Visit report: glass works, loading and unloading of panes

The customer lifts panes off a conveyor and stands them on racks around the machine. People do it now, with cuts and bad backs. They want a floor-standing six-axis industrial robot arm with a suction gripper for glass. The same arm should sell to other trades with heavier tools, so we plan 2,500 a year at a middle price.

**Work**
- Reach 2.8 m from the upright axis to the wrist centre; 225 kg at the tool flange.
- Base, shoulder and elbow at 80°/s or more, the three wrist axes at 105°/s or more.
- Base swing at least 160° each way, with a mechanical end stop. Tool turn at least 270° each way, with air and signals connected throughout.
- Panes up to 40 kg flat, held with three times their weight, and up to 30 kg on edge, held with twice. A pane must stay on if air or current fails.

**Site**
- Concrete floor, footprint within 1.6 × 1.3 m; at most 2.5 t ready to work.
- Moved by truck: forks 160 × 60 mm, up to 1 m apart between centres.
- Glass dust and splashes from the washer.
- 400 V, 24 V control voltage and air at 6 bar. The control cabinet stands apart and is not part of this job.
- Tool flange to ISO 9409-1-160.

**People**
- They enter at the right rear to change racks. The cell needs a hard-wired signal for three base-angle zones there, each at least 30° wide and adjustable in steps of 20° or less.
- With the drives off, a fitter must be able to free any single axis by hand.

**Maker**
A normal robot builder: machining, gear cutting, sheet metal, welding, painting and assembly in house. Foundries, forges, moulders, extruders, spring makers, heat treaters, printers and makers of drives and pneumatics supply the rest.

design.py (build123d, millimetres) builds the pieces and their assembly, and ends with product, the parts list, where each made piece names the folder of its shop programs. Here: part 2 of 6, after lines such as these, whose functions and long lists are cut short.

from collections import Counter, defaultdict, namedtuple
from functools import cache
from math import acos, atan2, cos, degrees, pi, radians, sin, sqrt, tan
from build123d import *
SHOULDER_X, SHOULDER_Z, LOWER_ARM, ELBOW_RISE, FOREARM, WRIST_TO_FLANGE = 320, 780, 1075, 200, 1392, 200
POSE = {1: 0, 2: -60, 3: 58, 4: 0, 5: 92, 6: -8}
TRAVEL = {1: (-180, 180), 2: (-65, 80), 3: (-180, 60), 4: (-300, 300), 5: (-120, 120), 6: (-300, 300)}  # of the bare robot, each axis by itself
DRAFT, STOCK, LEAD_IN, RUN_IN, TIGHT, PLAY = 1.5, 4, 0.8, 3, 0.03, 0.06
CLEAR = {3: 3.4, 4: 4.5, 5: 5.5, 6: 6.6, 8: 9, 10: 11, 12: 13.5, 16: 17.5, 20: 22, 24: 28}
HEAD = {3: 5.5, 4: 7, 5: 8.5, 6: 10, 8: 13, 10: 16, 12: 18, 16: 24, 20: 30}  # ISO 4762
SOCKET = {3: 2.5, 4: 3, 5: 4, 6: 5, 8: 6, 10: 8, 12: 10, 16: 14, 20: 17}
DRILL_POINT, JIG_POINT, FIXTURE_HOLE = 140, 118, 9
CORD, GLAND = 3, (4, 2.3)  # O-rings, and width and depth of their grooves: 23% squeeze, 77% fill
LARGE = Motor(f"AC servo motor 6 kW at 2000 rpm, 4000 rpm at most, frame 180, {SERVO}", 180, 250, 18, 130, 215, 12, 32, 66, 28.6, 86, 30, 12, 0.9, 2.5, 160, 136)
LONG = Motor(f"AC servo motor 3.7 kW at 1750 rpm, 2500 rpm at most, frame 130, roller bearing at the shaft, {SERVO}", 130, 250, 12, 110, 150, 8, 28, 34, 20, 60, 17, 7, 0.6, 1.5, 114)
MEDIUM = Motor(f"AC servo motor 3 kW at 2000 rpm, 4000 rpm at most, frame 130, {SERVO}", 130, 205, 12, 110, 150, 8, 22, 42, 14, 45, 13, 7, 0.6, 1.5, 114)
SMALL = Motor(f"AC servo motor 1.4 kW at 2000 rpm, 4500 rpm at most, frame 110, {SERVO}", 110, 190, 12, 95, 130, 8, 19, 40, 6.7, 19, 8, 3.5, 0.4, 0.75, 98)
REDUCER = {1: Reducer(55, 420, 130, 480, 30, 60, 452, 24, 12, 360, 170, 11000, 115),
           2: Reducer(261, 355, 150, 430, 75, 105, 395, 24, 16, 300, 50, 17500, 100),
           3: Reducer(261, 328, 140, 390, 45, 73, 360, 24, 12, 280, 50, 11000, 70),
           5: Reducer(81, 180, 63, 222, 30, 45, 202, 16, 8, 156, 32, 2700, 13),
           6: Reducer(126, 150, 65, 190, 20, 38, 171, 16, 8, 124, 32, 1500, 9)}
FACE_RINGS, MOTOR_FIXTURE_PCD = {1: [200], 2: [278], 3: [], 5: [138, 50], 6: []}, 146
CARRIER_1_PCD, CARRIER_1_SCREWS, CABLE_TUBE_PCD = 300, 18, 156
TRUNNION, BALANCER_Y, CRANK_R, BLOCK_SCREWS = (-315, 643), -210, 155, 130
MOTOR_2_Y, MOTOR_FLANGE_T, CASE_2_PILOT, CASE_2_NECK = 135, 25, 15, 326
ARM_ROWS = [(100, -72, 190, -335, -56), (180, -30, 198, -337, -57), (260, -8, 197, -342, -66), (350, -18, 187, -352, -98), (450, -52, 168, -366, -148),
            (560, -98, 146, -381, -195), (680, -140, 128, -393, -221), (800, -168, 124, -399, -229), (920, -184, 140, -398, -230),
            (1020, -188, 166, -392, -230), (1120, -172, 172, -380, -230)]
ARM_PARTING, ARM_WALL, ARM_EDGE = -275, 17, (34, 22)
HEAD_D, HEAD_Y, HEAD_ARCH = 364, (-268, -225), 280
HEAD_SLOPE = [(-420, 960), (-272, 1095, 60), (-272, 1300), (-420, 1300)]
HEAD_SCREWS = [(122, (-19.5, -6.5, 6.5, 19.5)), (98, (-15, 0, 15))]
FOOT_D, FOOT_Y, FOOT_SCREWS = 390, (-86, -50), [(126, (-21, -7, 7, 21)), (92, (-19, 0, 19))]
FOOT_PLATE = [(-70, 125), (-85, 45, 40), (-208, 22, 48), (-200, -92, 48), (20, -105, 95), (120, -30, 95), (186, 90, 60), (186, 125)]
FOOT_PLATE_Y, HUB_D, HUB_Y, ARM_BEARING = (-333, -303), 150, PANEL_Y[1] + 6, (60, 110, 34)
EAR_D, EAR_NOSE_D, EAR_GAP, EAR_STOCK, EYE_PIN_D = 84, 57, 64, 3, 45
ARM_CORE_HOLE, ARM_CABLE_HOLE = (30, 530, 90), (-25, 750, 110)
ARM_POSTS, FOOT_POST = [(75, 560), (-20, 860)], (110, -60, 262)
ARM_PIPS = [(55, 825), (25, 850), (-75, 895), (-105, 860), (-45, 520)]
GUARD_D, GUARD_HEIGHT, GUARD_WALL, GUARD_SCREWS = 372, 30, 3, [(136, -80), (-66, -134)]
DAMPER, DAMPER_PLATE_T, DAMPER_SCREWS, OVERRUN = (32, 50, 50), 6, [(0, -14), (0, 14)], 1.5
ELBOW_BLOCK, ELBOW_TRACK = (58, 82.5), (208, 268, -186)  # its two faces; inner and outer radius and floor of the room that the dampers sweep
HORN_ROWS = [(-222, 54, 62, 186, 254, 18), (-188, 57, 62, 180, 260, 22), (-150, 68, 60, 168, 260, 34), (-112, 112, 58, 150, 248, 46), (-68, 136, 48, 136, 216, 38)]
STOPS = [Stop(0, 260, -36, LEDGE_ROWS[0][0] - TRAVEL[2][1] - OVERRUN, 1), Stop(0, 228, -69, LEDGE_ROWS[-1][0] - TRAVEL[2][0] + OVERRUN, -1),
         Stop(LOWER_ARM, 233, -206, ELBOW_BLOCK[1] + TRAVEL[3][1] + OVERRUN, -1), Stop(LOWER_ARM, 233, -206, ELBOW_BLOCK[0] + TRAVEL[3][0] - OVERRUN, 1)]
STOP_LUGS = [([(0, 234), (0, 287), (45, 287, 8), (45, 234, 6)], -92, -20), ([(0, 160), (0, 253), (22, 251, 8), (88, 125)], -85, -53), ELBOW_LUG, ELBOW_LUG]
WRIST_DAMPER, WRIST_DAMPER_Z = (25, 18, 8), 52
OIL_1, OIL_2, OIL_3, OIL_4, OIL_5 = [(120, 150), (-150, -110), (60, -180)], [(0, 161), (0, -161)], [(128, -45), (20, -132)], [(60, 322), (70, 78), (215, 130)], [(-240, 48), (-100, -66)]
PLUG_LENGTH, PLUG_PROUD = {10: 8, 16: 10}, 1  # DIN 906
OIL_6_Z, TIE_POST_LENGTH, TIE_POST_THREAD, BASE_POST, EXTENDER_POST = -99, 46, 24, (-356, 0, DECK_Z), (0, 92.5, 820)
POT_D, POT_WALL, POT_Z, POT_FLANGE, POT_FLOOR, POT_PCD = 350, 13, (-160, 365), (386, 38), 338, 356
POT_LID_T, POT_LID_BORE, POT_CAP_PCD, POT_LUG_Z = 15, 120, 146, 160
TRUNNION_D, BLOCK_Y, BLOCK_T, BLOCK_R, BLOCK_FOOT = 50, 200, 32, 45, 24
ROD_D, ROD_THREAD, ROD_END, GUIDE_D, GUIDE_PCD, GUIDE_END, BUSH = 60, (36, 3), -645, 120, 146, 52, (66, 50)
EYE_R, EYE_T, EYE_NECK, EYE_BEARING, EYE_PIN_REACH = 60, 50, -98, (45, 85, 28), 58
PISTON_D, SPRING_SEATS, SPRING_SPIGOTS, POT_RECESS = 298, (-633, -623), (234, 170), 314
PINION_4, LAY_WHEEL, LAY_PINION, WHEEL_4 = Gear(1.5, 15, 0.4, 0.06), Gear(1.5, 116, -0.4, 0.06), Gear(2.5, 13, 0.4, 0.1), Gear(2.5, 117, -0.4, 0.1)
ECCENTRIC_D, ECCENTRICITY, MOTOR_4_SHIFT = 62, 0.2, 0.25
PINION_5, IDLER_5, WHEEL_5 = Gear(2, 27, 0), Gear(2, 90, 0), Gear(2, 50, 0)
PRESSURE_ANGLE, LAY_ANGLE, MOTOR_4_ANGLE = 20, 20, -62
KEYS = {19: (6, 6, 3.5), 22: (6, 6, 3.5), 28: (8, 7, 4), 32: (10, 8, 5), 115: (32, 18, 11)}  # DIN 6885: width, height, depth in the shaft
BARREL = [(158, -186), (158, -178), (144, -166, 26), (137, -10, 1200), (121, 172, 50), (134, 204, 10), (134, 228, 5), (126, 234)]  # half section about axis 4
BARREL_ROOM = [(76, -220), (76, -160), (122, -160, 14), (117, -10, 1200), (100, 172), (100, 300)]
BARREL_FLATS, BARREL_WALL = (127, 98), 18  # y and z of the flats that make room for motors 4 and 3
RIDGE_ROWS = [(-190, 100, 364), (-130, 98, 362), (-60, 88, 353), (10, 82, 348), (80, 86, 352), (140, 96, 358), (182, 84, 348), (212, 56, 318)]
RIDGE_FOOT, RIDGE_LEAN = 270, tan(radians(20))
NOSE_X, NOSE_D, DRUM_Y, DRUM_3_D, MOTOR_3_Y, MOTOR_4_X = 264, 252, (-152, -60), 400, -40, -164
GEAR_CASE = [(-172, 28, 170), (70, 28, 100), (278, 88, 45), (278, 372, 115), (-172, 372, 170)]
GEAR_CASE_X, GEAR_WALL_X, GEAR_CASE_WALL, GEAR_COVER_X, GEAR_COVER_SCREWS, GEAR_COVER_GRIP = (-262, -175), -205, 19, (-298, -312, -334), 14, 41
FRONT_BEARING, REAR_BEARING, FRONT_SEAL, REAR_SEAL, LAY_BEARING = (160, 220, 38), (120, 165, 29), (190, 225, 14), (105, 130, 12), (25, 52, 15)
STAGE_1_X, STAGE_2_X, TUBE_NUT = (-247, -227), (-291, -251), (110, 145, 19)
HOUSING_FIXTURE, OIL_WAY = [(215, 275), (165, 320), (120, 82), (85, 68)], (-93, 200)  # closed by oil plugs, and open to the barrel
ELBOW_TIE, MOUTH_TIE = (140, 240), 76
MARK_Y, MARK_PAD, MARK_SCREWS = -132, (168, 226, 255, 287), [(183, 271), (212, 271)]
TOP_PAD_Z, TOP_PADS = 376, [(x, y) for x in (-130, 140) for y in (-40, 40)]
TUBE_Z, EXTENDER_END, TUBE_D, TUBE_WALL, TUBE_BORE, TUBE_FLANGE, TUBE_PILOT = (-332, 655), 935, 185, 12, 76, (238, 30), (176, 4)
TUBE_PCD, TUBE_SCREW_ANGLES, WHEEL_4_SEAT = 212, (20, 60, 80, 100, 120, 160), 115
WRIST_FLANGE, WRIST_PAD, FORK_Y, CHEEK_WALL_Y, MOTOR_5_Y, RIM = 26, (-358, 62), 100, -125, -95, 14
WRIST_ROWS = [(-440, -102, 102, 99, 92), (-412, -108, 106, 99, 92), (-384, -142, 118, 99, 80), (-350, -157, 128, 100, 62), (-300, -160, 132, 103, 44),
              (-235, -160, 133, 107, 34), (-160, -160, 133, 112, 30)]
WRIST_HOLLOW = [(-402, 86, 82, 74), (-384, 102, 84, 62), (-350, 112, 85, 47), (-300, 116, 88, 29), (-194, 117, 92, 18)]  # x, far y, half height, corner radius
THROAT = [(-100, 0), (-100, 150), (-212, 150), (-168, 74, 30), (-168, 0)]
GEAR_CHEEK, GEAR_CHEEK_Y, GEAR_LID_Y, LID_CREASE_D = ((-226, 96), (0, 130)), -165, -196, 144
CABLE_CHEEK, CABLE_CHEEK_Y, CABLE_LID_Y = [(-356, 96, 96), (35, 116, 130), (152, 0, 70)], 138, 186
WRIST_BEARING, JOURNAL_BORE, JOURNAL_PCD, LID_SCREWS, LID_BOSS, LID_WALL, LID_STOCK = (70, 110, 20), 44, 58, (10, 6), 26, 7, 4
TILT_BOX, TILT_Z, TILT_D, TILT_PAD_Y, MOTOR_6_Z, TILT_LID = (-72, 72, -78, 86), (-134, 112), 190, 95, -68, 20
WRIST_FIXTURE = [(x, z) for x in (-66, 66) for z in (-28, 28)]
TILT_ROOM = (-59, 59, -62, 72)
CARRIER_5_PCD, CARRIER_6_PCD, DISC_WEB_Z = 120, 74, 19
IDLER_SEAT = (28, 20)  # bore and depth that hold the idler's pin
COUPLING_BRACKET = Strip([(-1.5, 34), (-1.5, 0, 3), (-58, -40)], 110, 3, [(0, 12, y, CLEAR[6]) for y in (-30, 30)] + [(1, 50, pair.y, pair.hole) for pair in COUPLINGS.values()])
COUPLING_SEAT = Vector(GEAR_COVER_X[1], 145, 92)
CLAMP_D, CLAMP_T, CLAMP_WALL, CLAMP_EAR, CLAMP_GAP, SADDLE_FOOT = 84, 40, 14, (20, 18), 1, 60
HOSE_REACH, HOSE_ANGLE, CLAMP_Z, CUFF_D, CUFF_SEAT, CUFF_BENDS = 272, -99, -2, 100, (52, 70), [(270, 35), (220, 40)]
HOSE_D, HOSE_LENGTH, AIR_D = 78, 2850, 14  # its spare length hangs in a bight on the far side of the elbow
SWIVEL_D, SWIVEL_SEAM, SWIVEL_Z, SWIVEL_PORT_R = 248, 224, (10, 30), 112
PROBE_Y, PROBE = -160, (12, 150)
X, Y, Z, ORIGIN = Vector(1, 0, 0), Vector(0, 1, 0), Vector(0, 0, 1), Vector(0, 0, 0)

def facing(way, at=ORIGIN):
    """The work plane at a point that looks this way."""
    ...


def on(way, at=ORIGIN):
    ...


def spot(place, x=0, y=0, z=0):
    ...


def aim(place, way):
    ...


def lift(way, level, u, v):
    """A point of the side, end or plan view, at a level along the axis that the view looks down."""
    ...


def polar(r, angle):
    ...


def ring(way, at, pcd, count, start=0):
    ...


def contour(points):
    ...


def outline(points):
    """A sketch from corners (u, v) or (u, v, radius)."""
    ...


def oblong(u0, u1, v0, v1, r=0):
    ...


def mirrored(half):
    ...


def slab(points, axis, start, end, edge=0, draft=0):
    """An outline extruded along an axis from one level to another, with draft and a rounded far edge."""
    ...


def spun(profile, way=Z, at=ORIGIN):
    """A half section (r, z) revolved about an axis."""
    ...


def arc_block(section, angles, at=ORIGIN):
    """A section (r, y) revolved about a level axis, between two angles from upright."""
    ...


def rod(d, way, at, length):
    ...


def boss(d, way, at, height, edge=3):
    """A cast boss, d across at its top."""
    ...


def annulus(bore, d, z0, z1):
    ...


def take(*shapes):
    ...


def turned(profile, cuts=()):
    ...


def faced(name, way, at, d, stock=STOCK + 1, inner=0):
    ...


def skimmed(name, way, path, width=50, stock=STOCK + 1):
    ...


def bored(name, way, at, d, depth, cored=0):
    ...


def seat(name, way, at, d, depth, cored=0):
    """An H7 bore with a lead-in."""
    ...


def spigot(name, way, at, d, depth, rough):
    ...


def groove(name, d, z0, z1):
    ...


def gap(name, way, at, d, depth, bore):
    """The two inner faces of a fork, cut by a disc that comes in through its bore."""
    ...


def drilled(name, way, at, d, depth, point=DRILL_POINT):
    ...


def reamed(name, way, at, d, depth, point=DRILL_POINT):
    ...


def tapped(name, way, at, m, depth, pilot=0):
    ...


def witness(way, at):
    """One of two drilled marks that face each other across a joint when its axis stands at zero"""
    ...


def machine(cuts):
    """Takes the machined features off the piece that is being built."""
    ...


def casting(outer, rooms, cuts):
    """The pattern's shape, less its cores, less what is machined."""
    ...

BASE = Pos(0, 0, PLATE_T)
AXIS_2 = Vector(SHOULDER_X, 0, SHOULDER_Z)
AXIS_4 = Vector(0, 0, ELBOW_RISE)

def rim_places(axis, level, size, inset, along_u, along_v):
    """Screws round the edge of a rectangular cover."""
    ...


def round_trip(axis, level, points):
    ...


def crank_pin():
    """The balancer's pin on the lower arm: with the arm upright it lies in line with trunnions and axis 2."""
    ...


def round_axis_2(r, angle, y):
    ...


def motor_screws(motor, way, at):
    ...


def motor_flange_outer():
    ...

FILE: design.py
def motor_flange_cuts():
    r2, top = REDUCER[2], Z * MOTOR_2_Y
    foot = Z * (FOOT_Y[1] + r2.z1)
    return [drilled("fixture holes", Z, ring(Z, top + Z * STOCK, MOTOR_FIXTURE_PCD, 4) + [Vector(*p, 123) for p in OIL_2], FIXTURE_HOLE, 34),
            faced("foot", -Z, foot, 452, 6, 336), seat("reducer 2", -Z, foot, r2.body, CASE_2_PILOT + 1, 340),
            drilled("screws", -Z, ring(Z, foot, r2.pcd, r2.count, 7.5), CLEAR[r2.m], MOTOR_FLANGE_T + 6),
            faced("motor seat", Z, top, 296, inner=96), faced("screw seats", Z, foot + Z * MOTOR_FLANGE_T, 436, 9, 368),
            seat("motor pilot", Z, top, LARGE.spigot, 8, 110), tapped("motor screws", Z, motor_screws(LARGE, Z, top), LARGE.m, 20, 23),
            bored("plug seats", Z, [Vector(*p, 123) for p in OIL_2], 24, 6), tapped("oil plugs", Z, [Vector(*p, 117) for p in OIL_2], 16, 18)]


def make_motor_flange():
    return casting(motor_flange_outer(), [], motor_flange_cuts())


# ======== Lower arm
def arm_section(z, x0, x1, y0, y1, wall):
    """The arm's box section, with draft to both sides of the parting."""
    x0, x1, y0, y1 = x0 + wall, x1 - wall, y0 + wall, y1 - wall
    outer, inner = [abs(y - ARM_PARTING) * tan(radians(2 * DRAFT)) for y in (y0, y1)]
    r0, r1 = [max(r - wall, 8) for r in ARM_EDGE]
    return Pos(0, 0, z) * contour([(x0, ARM_PARTING), (x0 + outer, y0, r0), (x1 - outer, y0, r0), (x1, ARM_PARTING), (x1 - inner, y1, r1), (x0 + inner, y1, r1)])


def arm_skin(z):
    """The outer face's y at a height."""
    a, b = next((a, b) for a, b in zip(ARM_ROWS, ARM_ROWS[1:]) if b[0] >= z)
    return round(a[3] + (b[3] - a[3]) * (z - a[0]) / (b[0] - a[0]))


def groups(pattern, y, z=0):
    """Screws in three groups, between a reducer's crankshafts."""
    return [round_axis_2(r, middle + a, y) + Z * z for middle in (60, 180, 300) for r, angles in pattern for a in angles]


def damper_seats():
    return [Pos(0, 0, s.z) * Rot(0, s.angle, 0) * on(X * s.hand, Vector(-s.hand * DAMPER[2], s.y, s.r)) for s in STOPS]


@cache
def lower_arm_outer():
    head, pin = Z * LOWER_ARM, crank_pin()
    with BuildPart() as body:
        add(Solid.make_loft([arm_section(*row, 0) for row in ARM_ROWS]))
        take(slab(HEAD_SLOPE, X, -300, 300))
        add(spun([(0, HEAD_Y[0] - 3), (HEAD_D / 2, HEAD_Y[0] - 3, 12), (HEAD_D / 2 - 1, HEAD_Y[1] - 7, 6), (156, HEAD_Y[1] - 7), (152, HEAD_Y[1] + 7), (139, HEAD_Y[1] + 7), (137, HEAD_Y[1] + 3), (84, HEAD_Y[1] + 3), (82, HEAD_Y[1] - 4), (0, HEAD_Y[1] - 4)], Y, head))
        add(spun([(0, FOOT_Y[0]), (FOOT_D / 2, FOOT_Y[0], 6), (FOOT_D / 2 - 1, FOOT_Y[1] - 2, 4), (165, FOOT_Y[1] - 2), (162, FOOT_Y[1] + 7), (149, FOOT_Y[1] + 7), (147, FOOT_Y[1] + 3), (74, FOOT_Y[1] + 3), (71, FOOT_Y[1] - 10, 6), (0, FOOT_Y[1] - 10)], Y))
        add(slab(FOOT_PLATE, Y, FOOT_PLATE_Y[1], FOOT_PLATE_Y[0], 8))
        add(boss(HUB_D, -Y, Y * (FOOT_PLATE_Y[0] + 5), FOOT_PLATE_Y[0] + 5 - HUB_Y + 3, 6))
        add(boss(EAR_D, Y, pin + Y * (FOOT_PLATE_Y[1] - 5), BALANCER_Y - EAR_GAP / 2 - EAR_STOCK - FOOT_PLATE_Y[1] + 5))
        add(boss(EAR_D - 10, -Y, pin + Y * (FOOT_Y[0] + 20), FOOT_Y[0] + 20 - BALANCER_Y - EAR_GAP / 2 - EAR_STOCK))
        add([boss(EAR_NOSE_D, way, pin + Y * BALANCER_Y - way * (EAR_GAP / 2 + 2 * EAR_STOCK), 3 * EAR_STOCK, 2) for way in (Y, -Y)])
        add([Pos(0, 0, s.z) * Rot(0, s.angle, 0) * slab([(-s.hand * (DAMPER[2] + p[0]), *p[1:]) for p in lug], Y, *levels) for s, (lug, *levels) in zip(STOPS, STOP_LUGS)])
        add(Rot(0, 75, 0) * slab(oblong(-22, 22, 180, 218, 6), Y, FOOT_Y[1] - 4, FOOT_Y[0] + 2, 3))
        add([boss(36, -Y, Vector(x, arm_skin(z) + 12, z), 20) for x, z in ARM_POSTS])
        add(boss(36, Y, Vector(FOOT_POST) - Y * 17, 20))
        add([boss(22, -Y, Vector(x, arm_skin(z) + 12, z), 15, 2) for x, z in ARM_PIPS])
    return body.part


@cache
def lower_arm_rooms():
    first, rows, step, tip = ARM_ROWS[0], [row for row in ARM_ROWS if row[0] < LOWER_ARM], BALANCER_Y + EAR_GAP / 2 + 1, BALANCER_Y + EYE_PIN_REACH
    with BuildPart() as room:
        add(Solid.make_loft([arm_section(*row, ARM_WALL) for row in [(first[0] - 2, *first[1:]), *rows[1:]]]))
        take(rod(FOOT_D + 10, Y, Y * (FOOT_Y[0] - 1), 60), rod(HEAD_D - 30, Y, Vector(0, HEAD_Y[0] - 3, LOWER_ARM), 60))
        take(slab(oblong(-100, 220, 60, 130), Y, -360, FOOT_PLATE_Y[1] + 1))
        add(rod(HEAD_ARCH, -Y, Vector(0, HEAD_Y[0] - 3, LOWER_ARM), 180))
        add([rod(d, Y, Vector(x, -300, z), 190) for x, z, d in (ARM_CORE_HOLE, ARM_CABLE_HOLE)])
    return [room.part, boss(ARM_BEARING[1] - 26, Y, Y * (HUB_Y - 10), ARM_BEARING[2] + 23),
            spun([(0, HUB_Y), (18, HUB_Y), (18, BALANCER_Y), (22, BALANCER_Y), (22, step), (18, step), (18, tip), (25, tip), (25, FOOT_Y[0], 5), (0, FOOT_Y[0])], Y, crank_pin())]


def arm_post_places():
    return [Vector(x, arm_skin(z) - 5, z) for x, z in ARM_POSTS]


def lower_arm_cuts():
    head, pin = Z * LOWER_ARM, crank_pin()
    return [
        drilled("fixture holes", Y, ring(Y, head + Y * (HEAD_Y[1] - 4), 100, 4), FIXTURE_HOLE, 44),
        drilled("fixture holes", Y, [round_axis_2(182, a, FOOT_Y[1] - 2) for a in (115, 140, 180)], FIXTURE_HOLE, 38),
        skimmed("flat where the gate was", Y, [Vector(x, HEAD_Y[0] - 2, LOWER_ARM + HEAD_D / 2 + 7) for x in (-35, 35)], 20, 39),
        faced("foot", Y, Y * (FOOT_Y[1] + 4), 340, inner=REDUCER[2].carrier - 12),
        seat("pilot of reducer 2", Y, Y * (FOOT_Y[1] + 4), REDUCER[2].carrier, 4, 140),
        tapped("reducer 2 screws", Y, groups(FOOT_SCREWS, FOOT_Y[1]), 16, 26, 30),
        faced("head", Y, head + Y * (HEAD_Y[1] + 4), 320, inner=REDUCER[3].carrier - 12),
        seat("pilot of reducer 3", Y, head + Y * (HEAD_Y[1] + 4), REDUCER[3].carrier, 4, 160),
        drilled("reducer 3 screws", Y, groups(HEAD_SCREWS, HEAD_Y[1], LOWER_ARM), CLEAR[12], 48),
        faced("tie post seats", Y, FOOT_POST, 50),
        tapped("tie posts", Y, FOOT_POST, 12, 28),
        faced("seat of the head screws", -Y, head + Y * HEAD_Y[0], HEAD_ARCH - 8, inner=172),
        faced("hub", -Y, Y * HUB_Y, HUB_D + 14),
        bored("shaft passage", -Y, Y * HUB_Y, ARM_BEARING[1] - 14, ARM_BEARING[2] + 8, ARM_BEARING[1] - 26),
        seat("arm bearing", -Y, Y * HUB_Y, ARM_BEARING[1] - TIGHT, ARM_BEARING[2], ARM_BEARING[1] - 14),
        bored("near ear", -Y, pin + Y * FOOT_PLATE_Y[0], EYE_PIN_D - 1, BALANCER_Y - EAR_GAP / 2 + EAR_STOCK + 1 - FOOT_PLATE_Y[0], EYE_PIN_D - 9),
        bored("head of the eye pin", -Y, pin + Y * FOOT_PLATE_Y[0], 60, BALANCER_Y - EYE_PIN_REACH - FOOT_PLATE_Y[0], EYE_PIN_D - 1),
        gap("between the ears", -Y, pin + Y * (BALANCER_Y - EAR_GAP / 2), EAR_NOSE_D + 3, EAR_GAP, EYE_PIN_D - 1),
        reamed("eye pin", -Y, pin + Y * (BALANCER_Y - EYE_PIN_REACH), EYE_PIN_D, 2 * EYE_PIN_REACH + 2),
        faced("tie post seats", -Y, arm_post_places(), 50),
        tapped("tie posts", -Y, arm_post_places(), 12, 28),
        tapped("holes for hose brackets", -Y, [Vector(x, arm_skin(z) - 3, z) for x, z in ARM_PIPS], 8, 10),
        tapped("guard screws", -Y, [Vector(x, FOOT_Y[0], z) for x, z in GUARD_SCREWS], 6, 12),
        *[tapped("damper screws", aim(place, Z), [spot(place, *p) for p in DAMPER_SCREWS], 6, 13) for place in damper_seats()],
        witness(X, Vector(FOOT_D / 2 - 1, FOOT_Y[1] - 9, 0)),
        witness(round_axis_2(1, sum(ELBOW_BLOCK) / 2, 0), head + round_axis_2(HEAD_D / 2 - 1, sum(ELBOW_BLOCK) / 2, HEAD_Y[1] - 16)),
    ]


def make_lower_arm():
    return casting(lower_arm_outer(), lower_arm_rooms(), lower_arm_cuts())


# ======== Balancer
def eye_place(angle):
    return AXIS_2 + spot(Rot(0, angle, 0), *crank_pin()) + Y * BALANCER_Y


TRUNNION_AT = Vector(TRUNNION[0], BALANCER_Y, TRUNNION[1])
PULL = eye_place(POSE[2]) - TRUNNION_AT
POT = BASE * Pos(TRUNNION_AT) * Rot(0, degrees(atan2(PULL.X, PULL.Z)), 0)
EYE = POT * Pos(0, 0, PULL.length)


@cache
def pot_outer():
    (z0, z1), r, (flange, wide) = POT_Z, POT_D / 2, POT_FLANGE
    lug = [(10 - r, POT_LUG_Z - 42), (-r - 34, POT_LUG_Z - 17, 15), (-r - 34, POT_LUG_Z + 17, 15), (10 - r, POT_LUG_Z + 42)]
    with BuildPart() as body:
        add(spun([(0, z0 - 5), (160, z0 - 5), (flange / 2, z0 - 3), (flange / 2, z0 + wide, 6), (r, z0 + wide + 6, 8), (r, z1 - 10, 32), (88, z1 - 4), (86, z1 + 3), (50, z1 + 5), (0, z1 + 5)]))
        for side in (-1, 1):
            add(spun([(0, r - 12), (46, r - 12), (42, r + 12), (29.5, r + 12), (28.5, BLOCK_Y + BLOCK_T / 2 + STOCK), (0, BLOCK_Y + BLOCK_T / 2 + STOCK)], Y * side))
            add(slab(lug, Y, 0, 9 * side, draft=2 * DRAFT))
    return body.part


def pot_rooms():
    r = POT_D / 2 - POT_WALL
    return [spun([(0, POT_Z[0] - 70), (r, POT_Z[0] - 70), (r, POT_FLOOR - 30), (POT_RECESS / 2, POT_FLOOR - 18), (POT_RECESS / 2, POT_FLOOR), (56, POT_FLOOR), (56, POT_Z[1] + 70), (0, POT_Z[1] + 70)])]


def pot_cuts():
    end = BLOCK_Y + BLOCK_T / 2
    return [
        drilled("fixture holes", Z, ring(Z, Z * POT_Z[1], 220, 4, 45), FIXTURE_HOLE, 29),  # they also let the pot breathe
        drilled("lifting eye", Y, Vector(-POT_D / 2 - 16, 9, POT_LUG_Z), 16, 20),
        faced("rear flange", -Z, Z * POT_Z[0], 392, 6, 318),
        tapped("lid screws", -Z, ring(Z, Z * POT_Z[0], POT_PCD, 8, 22.5), 12, 24),
        faced("nose", Z, Z * POT_Z[1], 196, 6, 96),
        seat("guide", Z, Z * POT_Z[1], GUIDE_D, POT_Z[1] - POT_FLOOR + 1, 112),
        tapped("guide screws", Z, ring(Z, Z * POT_Z[1], GUIDE_PCD, 6), 10, 18, 21.5),
        *[c for way in (Y, -Y) for c in (faced("trunnion end", way, way * end, 64), spigot("trunnion", way, way * end, TRUNNION_D - 0.06, BLOCK_T + 0.3, 90))],
    ]


def make_balancer_pot():
    return casting(pot_outer(), pot_rooms(), pot_cuts())


# ======== Arm housing and gear cover
def inset(points, by):
    """An outline drawn inward by a distance."""
    out, turn = [], 1 if sum(a[0] * b[1] - a[1] * b[0] for a, b in zip(points, points[1:] + points[:1])) > 0 else -1
    for before, here, after in zip(points[-1:] + points[:-1], points, points[1:] + points[:1]):
        p = Vector(*here[:2])
        a, b = [Z.cross(way.normalized()) * turn for way in (p - Vector(*before[:2]), Vector(*after[:2]) - p)]
        q = p + (a + b) * (by / (1 + a.dot(b)))
        out.append((q.X, q.Y, max(here[2] - by, 3)))
    return out


def along_rim(points, by, count, axis, level):
    """Screws spaced evenly round an outline."""
    line = contour(inset(points, by))
    return [lift(axis, level, round(p.X), round(p.Y)) for p in line.positions([(k + 0.5) / count for k in range(count)])]


def scallops(points, by, count, axis, way, level, width, depth):
    """A notch in a cover's edge for each screw's head."""
    line, notches = contour(inset(points, by)), []
    for k, at in enumerate(along_rim(points, by, count, axis, level)):
        here, out = line @ ((k + 0.5) / count), (line % ((k + 0.5) / count)).cross(Z)
        out *= width if out.dot(here - line.center(CenterOf.BOUNDING_BOX)) > 0 else -width
        notches.append(skimmed("screw seat", way, [at + lift(axis, 0, round(out.X), round(out.Y)), at], width, depth))
    return notches


def centres(a, b):
    return a.module * (a.teeth + b.teeth) / 2


LAY_AXIS = AXIS_4 + Vector(0, *polar(centres(LAY_PINION, WHEEL_4), LAY_ANGLE))
MOTOR_4_AXIS = LAY_AXIS + Vector(0, *polar(centres(PINION_4, LAY_WHEEL), MOTOR_4_ANGLE))
LAY_SEAT = LAY_AXIS - Vector(0, *polar(ECCENTRICITY, LAY_ANGLE + 90))


def horn():
    """It grows out of drum and barrel, and reaches over the reducer's flange into the dampers' way."""
    inner, outer, floor = ELBOW_TRACK
    with BuildPart() as body:
        loft([Rot(0, sum(ELBOW_BLOCK) / 2, 0) * (Plane.XZ.offset(-y) * outline(oblong(-up, down, r0, r1, corner))) for y, up, down, r0, r1, corner in HORN_ROWS])
        fillet([e for face in body.faces().filter_by(Axis.Y) for e in face.edges()], 9)
        take(arc_block(oblong(inner - 50, outer, -240, floor), (ELBOW_BLOCK[1], ELBOW_BLOCK[0] + 360)), rod(2 * inner, -Y, Y * (DRUM_Y[0] + STOCK), 100))
    return body.part


def motor_flats(wall):
    y, z = BARREL_FLATS[0] - wall, BARREL_FLATS[1] + wall
    return slab([(-200, z), (y, z, 60 - wall), (y, 400), (300, 400), (300, 0), (-200, 0)], X, GEAR_CASE_X[0], 112 + wall, 12)


@cache
def arm_housing_outer():
    m, nose = MOTOR_4_AXIS, NOSE_X + STOCK
    with BuildPart() as body:
        add(spun([(0, BARREL[0][1]), *BARREL, (NOSE_D / 2, nose), (0, nose)], X, AXIS_4))
        loft([Plane.YZ.offset(x) * outline([(-half, RIDGE_FOOT), (half, RIDGE_FOOT), *[(side * (half - RIDGE_LEAN * (top - RIDGE_FOOT)), top, 26) for side in (1, -1)]]) for x, half, top in RIDGE_ROWS])
        take(motor_flats(0), slab(oblong(BARREL_FLATS[0], 300, 0, 400), X, 0, nose))
        add(slab(GEAR_CASE, X, GEAR_CASE_X[0] - STOCK, GEAR_CASE_X[1] - 2, 12))
        add(spun([(0, DRUM_Y[0] - STOCK), (DRUM_3_D / 2, DRUM_Y[0] - STOCK), (DRUM_3_D / 2, -116, 8), (185, -108, 8), (181, DRUM_Y[1], 22), (0, DRUM_Y[1])], Y))
        add(arc_block([(150, -146), (DRUM_3_D / 2 - 1, -146), (DRUM_3_D / 2 + 9, -136, 30), (DRUM_3_D / 2 + 62, -112), (150, -70)], (-63, 54)))
        add(slab(oblong(-91, 91, -91, 91, 25), Y, DRUM_Y[1] - 5, MOTOR_3_Y + STOCK))
        add(slab(oblong(m.Y - 64, m.Y + 64, m.Z - 64, m.Z + 64, 22), X, GEAR_CASE_X[1] - 14, MOTOR_4_X + STOCK))
        add(slab(oblong(*MARK_PAD, 14), Y, MARK_Y + 52, MARK_Y, 4))
        add(horn())
        add([spun([(0, -30), (32, -30), (20, -12, 20), (18, 0, 4), (0, 0)], Z, Vector(*p, TOP_PAD_Z)) for p in TOP_PADS])
    return body.part


@cache
def arm_housing_rooms():
    with BuildPart() as tube:
        add(spun([(0, BARREL_ROOM[0][1]), *BARREL_ROOM, (0, BARREL_ROOM[-1][1])], X, AXIS_4))
        take(motor_flats(BARREL_WALL), spun([(0, -160), (DRUM_3_D / 2 - 20, -160), (DRUM_3_D / 2 - 20, DRUM_Y[1] - 5, 10), (0, DRUM_Y[1] - 5)], Y))
        add(rod(2 * BARREL_ROOM[0][0], X, AXIS_4 + X * GEAR_WALL_X, 400))
        add(slab(inset(GEAR_CASE, GEAR_CASE_WALL), X, GEAR_CASE_X[0] - 40, GEAR_WALL_X, 6))
        add(rod(60, X, MOTOR_4_AXIS + X * (GEAR_WALL_X - 5), 60))
    r = REDUCER[3].body / 2 - STOCK
    return [tube.part, spun([(0, -190), (r, -190), (r, -82, 3), (58, -82), (58, -20), (0, -20)], Y)]


def gear_cover_screws(x):
    return along_rim(GEAR_CASE, GEAR_CASE_WALL / 2, GEAR_COVER_SCREWS, X, x)


def gear_cover_dowels():
    return along_rim(GEAR_CASE, GEAR_CASE_WALL / 2, 2 * GEAR_COVER_SCREWS, X, GEAR_CASE_X[0])[2::GEAR_COVER_SCREWS]


def arm_housing_cuts():
    r3, nose, rim = REDUCER[3], AXIS_4 + X * NOSE_X, GEAR_CASE_X[0]
    drum, motor_3, motor_4 = Y * DRUM_Y[0], Y * MOTOR_3_Y, MOTOR_4_AXIS + X * MOTOR_4_X
    return [
        drilled("fixture holes", -X, [Vector(GEAR_WALL_X, *p) for p in (*HOUSING_FIXTURE, OIL_WAY)], 8.5, 47),
        drilled("fixture holes", Y, ring(Y, motor_3 + Y * STOCK, MOTOR_FIXTURE_PCD, 4) + [Vector(x, DRUM_Y[1], z) for x, z in OIL_3], FIXTURE_HOLE, 48),
        faced("drum", -Y, drum, DRUM_3_D + 8, inner=308),
        seat("reducer 3", -Y, drum, r3.body, r3.length - r3.z1 + 2, r3.body - 2 * STOCK),
        tapped("reducer 3 screws", -Y, ring(Y, drum, r3.pcd, r3.count, 7.5), r3.m, 25),
        skimmed("motor 3 seat", Y, round_trip(Y, MOTOR_3_Y, oblong(-70, 70, -70, 70))),
        seat("motor 3 pilot", Y, motor_3 + Y * STOCK, LARGE.spigot, 8 + STOCK, 116),
        tapped("motor 3 screws", Y, motor_screws(LARGE, Y, motor_3), LARGE.m, 20),
        faced("nose", X, nose, NOSE_D + 30, inner=NOSE_D - 70),
        seat("front seal", X, nose, FRONT_SEAL[1], FRONT_SEAL[2], 200),
        seat("front bearing", X, nose - X * FRONT_SEAL[2], FRONT_BEARING[1] - TIGHT, FRONT_BEARING[2], 200),
        skimmed("motor 4 seat", X, round_trip(X, motor_4.X, oblong(motor_4.Y - 42, motor_4.Y + 42, motor_4.Z - 42, motor_4.Z + 42))),
        seat("motor 4 pilot", X, motor_4, LONG.spigot + 2 * MOTOR_4_SHIFT, 6, 60),
        tapped("motor 4 screws", X, motor_screws(LONG, X, motor_4), LONG.m, 16),
        skimmed("gear case rim", -X, (path := along_rim(GEAR_CASE, 6, 20, X, rim)) + path[:1]),
        seat("rear bearing", -X, AXIS_4 + X * GEAR_WALL_X, REAR_BEARING[1] - TIGHT, REAR_BEARING[2], 152),
        seat("eccentric sleeve", -X, LAY_SEAT + X * GEAR_WALL_X, ECCENTRIC_D, LAY_BEARING[2]),
        bored("layshaft relief", -X, LAY_AXIS + X * (GEAR_WALL_X + LAY_BEARING[2]), 42, 2),
        tapped("gear cover screws", -X, gear_cover_screws(rim), 8, 16),
        reamed("gear cover dowels", -X, gear_cover_dowels(), 8, 10),
        tapped("top pads", Z, [Vector(*p, TOP_PAD_Z) for p in TOP_PADS], 10, 17),
        tapped("oil plugs", Y, [Vector(x, DRUM_Y[1], z) for x, z in OIL_3], 16, 27),
        tapped("oil plugs", X, [Vector(GEAR_CASE_X[1] - 2, *p) for p in HOUSING_FIXTURE], 10, 12),
        tapped("elbow bracket screw", Y, round_axis_2(*ELBOW_TIE, DRUM_Y[1]), 8, 12),
        tapped("zero mark screws", -Y, [Vector(x, MARK_Y, z) for x, z in MARK_SCREWS], 6, 12),
        witness(-Y, round_axis_2(ELBOW_TRACK[0] + 8, sum(ELBOW_BLOCK) / 2, HORN_ROWS[0][0])),
    ]


def make_arm_housing():
    return casting(arm_housing_outer(), arm_housing_rooms(), arm_housing_cuts())


@cache
def gear_cover_outer():
    inside, back, hub = GEAR_COVER_X
    with BuildPart() as body:
        add(slab(GEAR_CASE, X, GEAR_CASE_X[0] + STOCK, back, 20, DRAFT))
        add([boss(172, -X, AXIS_4 + X * inside, inside - hub + 3, 6), boss(84, -X, LAY_AXIS + X * inside, 26, 6)])
    return body.part


def gear_cover_rooms():
    return [slab(inset(GEAR_CASE, GEAR_CASE_WALL), X, GEAR_CASE_X[0] + STOCK, GEAR_COVER_X[0], 4, DRAFT)
            + spun([(0, 0), (78, 0), (76, 21, 2), (57, 21), (56, 44), (0, 44)], -X, AXIS_4 + X * (GEAR_COVER_X[0] + 5))]


def coupling_screws():
    return [COUPLING_SEAT + Vector(0, y, COUPLING_BRACKET.path[0][1] - along) for _, along, y, _ in COUPLING_BRACKET.holes[:2]]


def gear_cover_cuts():
    (inside, back, hub), rim = GEAR_COVER_X, GEAR_CASE_X[0]
    return [
        drilled("fixture holes", -X, [Vector(back, *p) for p in OIL_4], FIXTURE_HOLE, 16),
        skimmed("rim", X, (path := along_rim(GEAR_CASE, 6, 20, X, rim)) + path[:1]),
        seat("eccentric sleeve", X, LAY_SEAT + X * inside, ECCENTRIC_D, LAY_BEARING[2]),
        bored("layshaft relief", X, LAY_AXIS + X * (inside - LAY_BEARING[2]), 42, 2),
        drilled("screws", X, gear_cover_screws(rim), CLEAR[8], GEAR_COVER_GRIP + 1),
        reamed("dowels", X, gear_cover_dowels(), 8.02, 11),
        faced("hub", -X, AXIS_4 + X * hub, 200, inner=100),
        seat("rear seal", -X, AXIS_4 + X * hub, REAR_SEAL[1], REAR_SEAL[2], 112),
        *scallops(GEAR_CASE, GEAR_CASE_WALL / 2, GEAR_COVER_SCREWS, X, -X, rim - GEAR_COVER_GRIP, 16, rim - back - GEAR_COVER_GRIP + 1),
        tapped("mouth bracket screw", -X, AXIS_4 + Vector(hub, MOUTH_TIE, 0), 8, 12),
        tapped("coupling bracket screws", -X, coupling_screws(), 6, 8, 10),
        tapped("oil plugs", -X, [Vector(back, *p) for p in OIL_4], 16, 19),
    ]


def make_gear_cover():
    return casting(gear_cover_outer(), gear_cover_rooms(), gear_cover_cuts())


# ======== Wrist
WRIST_X = EXTENDER_END - FOREARM
IDLER_X = -centres(WHEEL_5, IDLER_5)
MOTOR_5_X = IDLER_X - centres(IDLER_5, PINION_5)


def gear_cheek():
    (x0, r0), (x1, r1) = GEAR_CHEEK
    lean = pi / 4 - acos((r1 - r0) / (x1 - x0)) / 2
    return mirrored([(x0 - r0, r0 * tan(pi / 4 - lean), r0), (x1 + r1, r1 * tan(pi / 4 + lean), r1)])

def tube_screws(way, at):
    return [spot(on(way, at), *polar(TUBE_PCD / 2, a + half)) for half in (0, 180) for a in TUBE_SCREW_ANGLES]


def swivel_reliefs(gap):
    """The hollows in the throat that the swivel enters at the two ends of axis 5"""
    r, floor = SWIVEL_D / 2 + gap, WRIST_TO_FLANGE - SWIVEL_Z[1] - gap
    relief = spun([(0, floor), (r, floor, gap + 3), (r, floor + 80), (0, floor + 80)], X)
    return [Rot(0, end + side * OVERRUN, 0) * relief for end, side in zip(TRAVEL[5], (-1, 1))]


@cache
def wrist_housing_outer():
    r = TUBE_FLANGE[0] / 2 - 1
    with BuildPart() as body:
        add(Solid.make_loft([Plane.YZ.offset(x) * contour(oblong(y0, y1, -half, half, corner)) for x, y0, y1, half, corner in WRIST_ROWS]))
        take(slab(mirrored(THROAT[1:-1]), Y, -200, 200))
        add(slab(gear_cheek(), Y, GEAR_CHEEK_Y - STOCK, -FORK_Y, 10))
        add(boss(WRIST_PAD[1], -Y, Vector(WRIST_PAD[0], -110, 0), 48))
        add(slab(mirrored(CABLE_CHEEK), Y, CABLE_CHEEK_Y + STOCK, FORK_Y, 10))
        add(spun([(0, -STOCK), (r, -STOCK), (r, WRIST_FLANGE, 5), (0, WRIST_FLANGE)], X, X * WRIST_X))
        take(*swivel_reliefs(2))
    return body.part


@cache
def wrist_housing_rooms():
    with BuildPart() as motor:
        add(slab(oblong(MOTOR_5_X - 72, MOTOR_5_X + 72, -72, 72, 26), Y, 170, MOTOR_5_Y + STOCK))
        add(slab(oblong(-339, -300, -30, 30, 10), Y, 170, 0))
        add(slab(oblong(-392, -335, -50, 50, 15), Y, 0, -104, 10))
        add(spun([(0, -40), (84, -40), (84, 30), (80, 60), (80, 135), (0, 135)], X, X * WRIST_X))
        add(slab([(-400, 0), (-400, 70), (-350, 110), (-320, 110), (-320, 0)], Z, -28, 28))
        add(rod(70, -Y, Vector(MOTOR_5_X, -80, 0), 60))
        add(Solid.make_loft([Plane.YZ.offset(x) * contour(oblong(MOTOR_5_Y + STOCK + 3, y1, -half, half, corner)) for x, y1, half, corner in WRIST_HOLLOW], ruled=True).cut(*swivel_reliefs(14)))
    return [motor.part, slab(inset(gear_cheek(), RIM), Y, -200, CHEEK_WALL_Y - 3), rod(REDUCER[5].body - 2 * STOCK, -Y, -Y * 90, 50), rod(96, Y, Y * 90, 60)]


def lid_screws(near, y):
    return along_rim(gear_cheek() if near else mirrored(CABLE_CHEEK), RIM / 2, LID_SCREWS[not near], Y, y)


def wrist_damper_seats():
    return [Vector(THROAT[-1][0], 0, side * WRIST_DAMPER_Z) for side in (-1, 1)]


def wrist_housing_cuts():
    r5, wall, motor, far = REDUCER[5], Y * CHEEK_WALL_Y, Vector(MOTOR_5_X, MOTOR_5_Y, 0), Y * CABLE_CHEEK_Y
    return [
        drilled("fixture holes", Y, [Vector(x, CABLE_CHEEK_Y + STOCK, z) for x, z in WRIST_FIXTURE], FIXTURE_HOLE, 44),
        faced("rear flange", -X, X * WRIST_X, 254, inner=154),
        seat("pilot of the extender", -X, X * WRIST_X, TUBE_PILOT[0], TUBE_PILOT[1] + 1, 168),
        tapped("extender screws", -X, tube_screws(X, X * WRIST_X), 12, 18, 21),
        skimmed("gear rim", -Y, (path := along_rim(gear_cheek(), 4, 18, Y, GEAR_CHEEK_Y)) + path[:1]),
        bored("flange of reducer 5", -Y, wall - Y * 3, r5.flange + 2, 3, r5.body - 2 * STOCK),
        seat("reducer 5", -Y, wall, r5.body, -FORK_Y - CHEEK_WALL_Y + 1, r5.body - 2 * STOCK),
        tapped("reducer 5 screws", -Y, ring(Y, wall, r5.pcd, r5.count, 180 / r5.count), r5.m, 17, 19),
        bored("idler pin's shoulder", -Y, wall + Vector(IDLER_X, -3, 0), 36, 3),
        seat("idler pin", -Y, wall + X * IDLER_X, *IDLER_SEAT),
        tapped("gear lid screws", -Y, lid_screws(True, GEAR_CHEEK_Y), 6, 12),
        *[skimmed("cable cheek", Y, [Vector(x, CABLE_CHEEK_Y, side * z) for k, z in enumerate((20, 62, 104)) for x in (130, -360)[::(-1) ** k]]) for side in (-1, 1)],
        seat("wrist bearing", Y, far, WRIST_BEARING[1] - TIGHT, WRIST_BEARING[2] + 10, 96),
        skimmed("motor 5 seat", Y, round_trip(Y, MOTOR_5_Y, oblong(MOTOR_5_X - 43, MOTOR_5_X + 43, -43, 43))),
        seat("motor 5 pilot", Y, motor, MEDIUM.spigot, 6, 70),
        tapped("motor 5 screws", Y, motor_screws(MEDIUM, Y, motor), MEDIUM.m, 16),
        tapped("cable lid screws", Y, lid_screws(False, CABLE_CHEEK_Y), 6, 12),
        tapped("dampers", X, wrist_damper_seats(), 6, WRIST_DAMPER[2] + 2),
        witness(X, Vector(GEAR_CHEEK[1][1], -FORK_Y - 13, 0)),
    ]


def make_wrist_housing():
    return casting(wrist_housing_outer(), wrist_housing_rooms(), wrist_housing_cuts())


@cache
def gear_lid_outer():
    with BuildPart() as body:
        add(slab(gear_cheek(), Y, GEAR_CHEEK_Y + LID_STOCK, GEAR_LID_Y + 3, 24, 2 * DRAFT))
        add(spun([(0, 0), (LID_CREASE_D / 2 + 2, 0), (LID_CREASE_D / 2, 3), (30, 6, 200), (0, 6)], -Y, Y * (GEAR_LID_Y + 4)))
    return body.part


def screw_bosses():
    """Inside the gear lid, these keep the oil room's wall whole round the notches for its screws' heads."""
    return [boss(LID_BOSS, Y, p, GEAR_CHEEK_Y - GEAR_LID_Y + 2 * LID_STOCK) for p in lid_screws(True, GEAR_LID_Y)]


def gear_lid_rooms():
    return [slab(inset(gear_cheek(), RIM), Y, GEAR_CHEEK_Y + LID_STOCK, GEAR_LID_Y + 3 + LID_WALL, 5, 2 * DRAFT).cut(*screw_bosses())]


def cable_lid_outer():
    return slab(mirrored(CABLE_CHEEK), Y, CABLE_CHEEK_Y - LID_STOCK, CABLE_LID_Y, 40, 2 * DRAFT)


def cable_lid_rooms():
    return [slab(inset(mirrored(CABLE_CHEEK), RIM), Y, CABLE_CHEEK_Y - LID_STOCK, CABLE_LID_Y - LID_WALL, 30, 2 * DRAFT)]


def lid_cuts(near):
    shape, rim, top, out = (gear_cheek(), GEAR_CHEEK_Y, GEAR_LID_Y + 3, -Y) if near else (mirrored(CABLE_CHEEK), CABLE_CHEEK_Y, CABLE_LID_Y - 5, Y)
    plugs = [Vector(x, top, z) for x, z in OIL_5]
    return [skimmed("rim", -out, (path := along_rim(shape, 4, 18, Y, rim)) + path[:1]), drilled("screws", -out, lid_screws(near, rim), CLEAR[6], 11),
            *scallops(shape, RIM / 2, LID_SCREWS[not near], Y, out, rim + 10 * out.Y, 12, abs(top - rim) - 9),
            *[drilled("fixture holes", out, plugs, 8.5, LID_WALL + 1), tapped("oil plugs", out, plugs, 10, LID_WALL + 4)] * near]


def make_gear_lid():
    return casting(gear_lid_outer(), gear_lid_rooms(), lid_cuts(True))


def make_cable_lid():
    return casting(cable_lid_outer(), cable_lid_rooms(), lid_cuts(False))


@cache
def tilt_body_outer():
    with BuildPart() as body:
        add(slab(oblong(*TILT_BOX, 24), Z, MOTOR_6_Z - 20, TILT_Z[1] + STOCK))
        add(spun([(0, TILT_Z[0] - STOCK), (TILT_D / 2, TILT_Z[0] - STOCK), (TILT_D / 2, -92, 10), (TILT_D / 2 - 4, -40, 40), (66, 10), (0, 10)]))
        add(spun([(0, 40), (84, 40), (84, TILT_PAD_Y + 6), (0, TILT_PAD_Y + 6)], -Y))
        add(boss(104, Y, Y * 70, TILT_PAD_Y + 3 - 70))
    return body.part


def tilt_body_rooms():
    r = REDUCER[6].body / 2 - STOCK
    return [slab(oblong(*TILT_ROOM, 26), Z, 150, MOTOR_6_Z + STOCK) + spun([(0, -170), (r, -170), (r, -92, 3), (40, -92), (40, -50), (0, -50)]) + rod(JOURNAL_BORE, Y, Y * 60, 60)]


def tilt_lid_screws(z):
    return rim_places(Z, z, TILT_BOX, 13, 2, 2)


def tilt_body_cuts():
    r6, mouth, motor, near, far = REDUCER[6], Z * TILT_Z[0], Z * MOTOR_6_Z, -Y * TILT_PAD_Y, Y * TILT_PAD_Y
    return [
        drilled("fixture holes", -Z, ring(Z, mouth - Z * STOCK, r6.pcd - 8, 2, 22.5), FIXTURE_HOLE, 118),
        drilled("fixture holes", -Y, ring(Y, near - Y * 6, 28, 4), FIXTURE_HOLE, 41),
        faced("mouth", -Z, mouth, 220, inner=120),
        seat("reducer 6", -Z, mouth, r6.body, r6.length - r6.z1 + 2, r6.body - 2 * STOCK),
        tapped("reducer 6 screws", -Z, ring(Z, mouth, r6.pcd, r6.count, 180 / r6.count), r6.m, 15),
        skimmed("top", Z, round_trip(Z, TILT_Z[1], oblong(-62, 62, -68, 76))),
        skimmed("motor 6 seat", Z, round_trip(Z, MOTOR_6_Z, oblong(-33.5, 33.5, -33.5, 33.5))),
        bored("motor 6 pilot", -Z, -Z * 92, SMALL.spigot, 29, 80),
        tapped("motor 6 screws", Z, motor_screws(SMALL, Z, motor), SMALL.m, 15, 17),
        tapped("lid screws", Z, tilt_lid_screws(TILT_Z[1]), 6, 12),
        faced("drive pad", -Y, near - Y * 3, 180),
        seat("pilot of reducer 5", -Y, near - Y * 3, REDUCER[5].carrier, 3),
        tapped("reducer 5 screws", -Y, ring(Y, near, CARRIER_5_PCD, 12, 15), 10, 19),
        faced("journal pad", Y, far, 116),
        seat("journal", Y, far, WRIST_BEARING[0], 5, JOURNAL_BORE),
        tapped("journal screws", Y, ring(Y, far - Y * 5, JOURNAL_PCD, 6), 6, 14, 16),
        *[tapped("oil plug", way, way * (TILT_D / 2) + Z * OIL_6_Z, 10, 10, 26) for way in (X, -X)],
        witness(-Y, mouth + Vector(0, -TILT_D / 2, 3)),
    ]


def make_tilt_body():
    return casting(tilt_body_outer(), tilt_body_rooms(), tilt_body_cuts())


def tilt_lid_outer():
    return slab(oblong(*TILT_BOX, 24), Z, TILT_Z[1] - LID_STOCK, TILT_Z[1] + TILT_LID, 12, 2 * DRAFT)


def tilt_lid_rooms():
    return [slab(oblong(*TILT_ROOM, 30), Z, TILT_Z[1] - LID_STOCK, TILT_Z[1] + TILT_LID - LID_WALL, 5, 2 * DRAFT)]


def tilt_lid_cuts():
    return [skimmed("rim", -Z, round_trip(Z, TILT_Z[1], oblong(-58, 58, -64, 72))),
            drilled("screws", -Z, tilt_lid_screws(TILT_Z[1]), CLEAR[6], 12),
            bored("screw seats", Z, tilt_lid_screws(TILT_Z[1] + TILT_LID), 12, TILT_LID - 10)]


def make_tilt_lid():
    return casting(tilt_lid_outer(), tilt_lid_rooms(), tilt_lid_cuts())


# ======== Standard and bought parts
def hexagon(across):
    return [polar(across / sqrt(3), 60 * k) for k in range(6)]


@cache
def cap_screw(m, length):
    r, lead = HEAD[m] / 2, min(0.6, 0.12 * m)
    with BuildPart() as screw:
        add(spun([(0, -length), (m / 2 - lead, -length), (m / 2, lead - length), (m / 2, 0), (r, 0), (r, 0.9 * m), (r - 0.1 * m, m), (0, m)]))
        take(slab(hexagon(SOCKET[m]), Z, 0.45 * m, m))
    return screw.part


@cache
def button_screw(m, length):
    with BuildPart() as screw:
        add(spun([(0, -length), (m / 2 - 0.6, -length), (m / 2, 0.6 - length), (m / 2, 0), (0.875 * m, 0), (0.875 * m, 0.08 * m), (0.66 * m, 0.44 * m, 0.7 * m), (0.35 * m, 0.55 * m), (0, 0.55 * m)]))
        take(slab(hexagon(SOCKET[m] - 1), Z, 0.2 * m, m))
    return screw.part


@cache
def sunk_screw(m, length):
    with BuildPart() as screw:
        add(spun([(0, -length), (m / 2 - 0.6, -length), (m / 2, 0.6 - length), (m / 2, -0.62 * m), (1.12 * m, 0), (0, 0)]))
        take(slab(hexagon(SOCKET[m] - 1), Z, -0.4 * m, 0))
    return screw.part


@cache
def nut(m):
    across, high = {6: (10, 5.2), 8: (13, 6.8), 12: (18, 10.8), 16: (24, 14.8), 20: (30, 18), 24: (36, 21.5)}[m]  # ISO 4032
    with BuildPart() as piece:
        add(spun([(m / 2, 0), (across / 2, 0), (0.6 * across, 0.13 * high), (0.6 * across, 0.87 * high), (across / 2, high), (m / 2, high)]))
        add(slab(hexagon(across), Z, 0, high), mode=Mode.INTERSECT)
    return piece.part


@cache
def sleeve(bore, d, length):
    return turned(annulus(bore, d, 0, length))


def stud(m, length):
    return turned([(0, -length), (m / 2 - 0.6, -length), (m / 2, 0.6 - length), (m / 2, 0), (0, 0)])


def dowel(d, length):
    r = (d + TIGHT / 2) / 2  # m6
    return turned([(0, 0), (0.4 * d, 0), (r, 0.1 * d), (r, length - 0.1 * d), (0.4 * d, length), (0, length)])


def disc_spring(bore, d, t, high):
    return turned([(bore / 2, 0), (d / 2, high - t), (d / 2, high), (bore / 2, t)])


def lock_nut():
    with BuildPart() as piece:
        add(sleeve(*TUBE_NUT))
        take(*[Rot(0, 0, 90 * k) * slab(oblong(TUBE_NUT[1] / 2 - 5, TUBE_NUT[1], -6, 6), Z, 0, TUBE_NUT[2]) for k in range(4)])
    return piece.part


def grommet(bore, d, wall):
    return turned([(bore / 2, -4), (d / 2 + 1, -4), (d / 2 + 3, 0), (d / 2, 0), (d / 2, wall), (d / 2 + 6, wall), (d / 2 + 6, wall + 5, 3), (bore / 2, wall + 5)])


def hose_cuff(radius, angle):
    """A rubber sleeve that keeps the hose from kinking at its clamp; it is drawn as the hose bends it, toward +x."""
    z0, z1 = CUFF_SEAT
    with BuildPart() as cuff:
        add(spun([(HOSE_D / 2, z0), (CLAMP_D / 2 + 0.3, z0), (CLAMP_D / 2 + 0.3, z1), (CUFF_D / 2, z1), (CUFF_D / 2, z1 + 5), (HOSE_D / 2, z1 + 5)]))
        with BuildSketch(Plane.XY.offset(z1 + 5)):
            Circle(CUFF_D / 2)
            Circle(HOSE_D / 2, mode=Mode.SUBTRACT)
        revolve(axis=Axis((radius, 0, z1 + 5), Y), revolution_arc=angle)
    return cuff.part


def gland():
    with BuildPart() as piece:
        add([spun([(0, -10), (8, -10), (8, 0), (9, 0), (9, 20, 5), (0, 20)]), slab(hexagon(20), Z, 0, 6)])
        take(rod(5, Z, -Z * 10, 30))
    return piece.part


def blanking_plug():
    r = FIXTURE_HOLE / 2 + 0.4
    return turned([(0, -10), (r - 1, -10), (r, -8), (r, 0), (r + 2, 0), (r + 2, 2, 1), (0, 2)])


def o_ring(bore, z=0):
    with BuildPart() as piece:
        with Locations((0, 0, z)):
            Torus((bore + CORD) / 2, CORD / 2)
    return piece.part


def face_groove(bore):
    return spun(annulus(bore + CORD - GLAND[0], bore + CORD + GLAND[0], 0, GLAND[1]))


def set_screw(m, length):
    with BuildPart() as screw:
        add(stud(m, length))
        take(slab(hexagon(m / 2), Z, -m / 2, 0))
    return screw.part


def nylon_nut():
    """ISO 7040 M8."""
    with BuildPart() as piece:
        add([nut(8), spun([(4, 6.8), (6.1, 6.8), (5.2, 9.2), (4, 9.2)])])
    return piece.part


def slot_nut():
    """It lies along x, under the lips of a profile whose face is at z = 0."""
    half = [(3.9, -1), (3.9, -4), (8, -4), (8, -7), (4.4, -11)]
    with BuildPart() as piece:
        add(slab(half + [(-u, v) for u, v in half[::-1]], X, -10, 10))
        take(rod(8, -Z, ORIGIN, 12))
    return piece.part


def probe():
    d, length = PROBE
    return turned([(0, -length / 2), (4, -length / 2, 3), (4, -40), (8, -40), (8, -8), (11, -8), (11, 0), (d / 2, 0), (d / 2, 40), (4.5, 40), (4.5, length / 2), (0, length / 2)])


def bearing_rings(bore, d, width):
    land, race = bore / 2 + (d - bore) / 6, d / 2 - (d - bore) / 9
    inner = [(bore / 2, 0), (land, 0), (land, 0.2 * width), (race, 0.2 * width, 0.15 * width), (race, 0.8 * width, 0.15 * width), (land, 0.8 * width), (land, width), (bore / 2, width)]
    lip, play = race - (d - bore) / 14, 0.03
    outer = [(lip, 0), (d / 2, 0), (d / 2, width), (lip, width), (lip, 0.8 * width + play), (race + play, 0.8 * width + play), (race + play, 0.2 * width - play), (lip, 0.2 * width - play)]
    return turned(inner), turned(outer)


def lip_seal(shaft, housing, width):
    bore, d = shaft - 0.6, housing + 0.3
    return turned([(bore / 2 + 1, width), (d / 2, width), (d / 2, 0), (d / 2 - 2, 0), (d / 2 - 2, width - 3), (bore / 2 + 3, width - 3), (bore / 2 + 2, 2), (bore / 2, 2), (bore / 2, 4)])


@cache
def oil_plug(m):
    """A taper plug seals in its thread, and needs no seat on the cast face."""
    inside = PLUG_LENGTH[m] - PLUG_PROUD
    with BuildPart() as plug:
        add(spun([(0, -inside), (m / 2 - 0.6, -inside), (m / 2, 0.6 - inside), (m / 2, PLUG_PROUD), (0, PLUG_PROUD)]))
        take(slab(hexagon(m / 2), Z, PLUG_PROUD - PLUG_LENGTH[m] / 2, PLUG_PROUD))
    return plug.part


def eye_bolt():
    with BuildPart() as bolt:
        add(spun([(0, -30), (10, -30), (10, 0), (20, 0), (17, 14), (0, 14)]))
        add(Solid.make_torus(28, 8, facing(Y, Z * 40)))
    return bolt.part


def key(shaft, z0, z1, round_ends=True):
    width, height, deep = KEYS[shaft]
    return slab(oblong(-width / 2, width / 2, z0, z1, width / 2 * round_ends), X, shaft / 2 - deep, shaft / 2 - deep + height)


def key_seat(shaft, z0, z1, round_ends=True):
    width, _, deep = KEYS[shaft]
    return skimmed("keyway", X, [Vector(shaft / 2 - deep, 0, z) for z in (z0 + width / 2 * round_ends, z1 - width / 2 * round_ends)], width, 1.5 * deep)


def keyway_top(shaft):
    _, height, deep = KEYS[shaft]
    return shaft / 2 - deep + height + 0.3


def keyway(shaft):
    return slab(oblong(0, keyway_top(shaft), -KEYS[shaft][0] / 2, KEYS[shaft][0] / 2), Z, -400, 400)


def motor_sockets(motor):
    """The mouths of the power and the feedback socket, and the way they look. Motor 5 has them on its back, right under the cable lid."""
    if motor == MEDIUM:
        return [Vector(-42, y, motor.length + 6) for y in (-24, 24)], Z
    z, apart, high = {LARGE: (200, 22, 10), LONG: (50, 16, 10), SMALL: (-MOTOR_6_Z, 8, 12)}[motor]
    return [Vector(motor.square / 2 + high, y, z) for y in (-apart, apart)], X


@cache
def motor_parts(motor):
    """A large motor has its brake and resolver under a round cap."""
    half, room, length, shaft = motor.square / 2, motor.square - 26, motor.length, motor.shaft
    relief, journal = motor.pcd / sqrt(8) - HEAD[motor.m] / 2 - 3, (shaft + TIGHT) / 2
    stack, body, brake = (length - 88, length - 70, motor.cap - 12) if motor.cap else (0.6 * length, length, room)
    with BuildPart() as housing:
        add(slab(oblong(-half, half, -half, half), Z, motor.flange, body, 12 if motor.cap else 4))
        take(*[Rot(0, 0, 90 * k) * slab(oblong(relief, 2 * half, relief, 2 * half, HEAD[motor.m] / 2 + 3), Z, 0, length) for k in range(4)])
        take(*[Rot(0, 0, 90 * k) * slab(oblong(y - 4, y + 4, motor.flange + 8, stack, 4), X, half - 4, half) for k in (1, 2, 3) for y in (-relief / 2, relief / 2)])
        add(slab(oblong(-half, half, -half, half, half / 4), Z, 0, motor.flange))
        add(rod(motor.spigot - PLAY, -Z, ORIGIN, 5))
        mouths, out = motor_sockets(motor)
        if motor.cap:
            add([spun([(0, body), (motor.cap / 2, body), (motor.cap / 2, length, 14), (0, length)]), slab(oblong(0, half - 3, -40, 36, 8), Z, body - 8, body + 40, 5)])
        add([rod(d, -out, at, 17) for d, at in zip((motor.square / 7, 13), mouths)])
        take(rod(room, Z, Z * (motor.flange + 6), stack + 4 - motor.flange), rod(brake, Z, Z * stack, length - stack - 8), rod(shaft + 0.1, Z, -Z * 6, motor.flange + 13))
        take(*[rod(CLEAR[motor.m], Z, at, motor.flange) for at in motor_screws(motor, Z, ORIGIN)], face_groove(motor.seal))
    with BuildPart() as rotor:
        add(spun([(0, -motor.shaft_length), (journal, -motor.shaft_length), (journal, 40), (0.28 * room, 40), (0.28 * room, stack), (shaft / 2, stack), (shaft / 2, length - 14), (0, length - 14)]))
        add(key(shaft, 3 - motor.shaft_length, -10))
    return {"housing": housing.part, "rotor": rotor.part, "stator": turned(annulus(0.56 * room + 2, room, 32, stack + 8)),
            "brake": turned(annulus(shaft + 0.1, brake, stack + 14, length - 30)), "resolver": turned(annulus(shaft + 1, 62, length - 30, length - 12)), "O-ring": o_ring(motor.seal, GLAND[1] / 2)}


def carrier_cuts(axis):
    r = REDUCER[axis]
    flat = lambda pattern, z: [Vector(p.X, -p.Z, z) for p in groups(pattern, 0)]
    if axis in (2, 5):
        m, deep, at = (16, 33, flat(FOOT_SCREWS, r.length)) if axis == 2 else (10, 14, ring(Z, Z * r.length, CARRIER_5_PCD, 12, 15))
        return [bored("heads", Z, at, HEAD[m] + 2, deep), bored("screws", Z, at, CLEAR[m], r.length)]
    at, m, deep = {1: (ring(Z, ORIGIN, CARRIER_1_PCD, CARRIER_1_SCREWS), 16, 30), 3: (flat(HEAD_SCREWS, 0), 12, 26), 6: (ring(Z, ORIGIN, CARRIER_6_PCD, 8), 10, 22)}[axis]
    return [tapped("screws", -Z, at, m, deep)]


def case_groove(axis):
    """Floor diameter and middle of the O-ring's groove, on the length of the case that enters the housing."""
    r = REDUCER[axis]
    return r.body - 2 * GLAND[1], r.z0 - 10 if axis == 5 else r.z1 + (8 if axis == 2 else 10)


def reducer_case(axis):
    r = REDUCER[axis]
    body, inside = (r.body - PLAY) / 2, (r.carrier - PLAY) / 2 + 0.05
    section = [(inside, 5), (body - 1, 5), (body, 6), (body, r.z0), (r.flange / 2, r.z0), (r.flange / 2, r.z1), (body, r.z1), (body, r.length - 1), (body - 1, r.length),
               (inside, r.length), (inside, 0.7 * r.length), (inside - 5, 0.7 * r.length), (inside - 5, 0.35 * r.length), (inside, 0.35 * r.length)]
    if axis == 1:
        section[4:5] = [(r.flange / 2 - 3, r.z0), (r.flange / 2 - 3, 10), (r.flange / 2, 10)]
    if axis == 2:
        section[7:9] = [(body, r.z1 + CASE_2_PILOT - 1), (body - 1, r.z1 + CASE_2_PILOT), (CASE_2_NECK / 2, r.z1 + CASE_2_PILOT), (CASE_2_NECK / 2, r.length)]
    floor, z = case_groove(axis)
    return turned(section, [bored("screws", Z, ring(Z, Z * r.z1, r.pcd, r.count, 180 / r.count), CLEAR[r.m], r.z1 - r.z0), groove("O-ring", floor, z - GLAND[0] / 2, z + GLAND[0] / 2)])


def sun_gear(r, play):
    return annulus(r.bore if play else r.bore - 4, r.bore + 12 + 2 * play, 0.6 * r.length - play, 0.75 * r.length + play)


def reducer_carrier(axis):
    r = REDUCER[axis]
    out, low, high = (r.carrier - PLAY) / 2, 0.35 * r.length - 0.05, 0.7 * r.length + 0.05
    with BuildPart() as carrier:
        add(spun([(r.bore / 2, 0), (out, 0), (out, low), (out - 5, low), (out - 5, high), (out, high), (out, r.length), (r.bore / 2, r.length), *sun_gear(r, 0.05)[::-1]]))
        machine(carrier_cuts(axis))
        for bore in FACE_RINGS[axis]:
            take(face_groove(bore))
    return carrier.part


INPUT_1_CUTS = [tapped("wheel screws", Z, ring(Z, Z * (REDUCER[1].length + 11), 144, 8), 8, 16)]
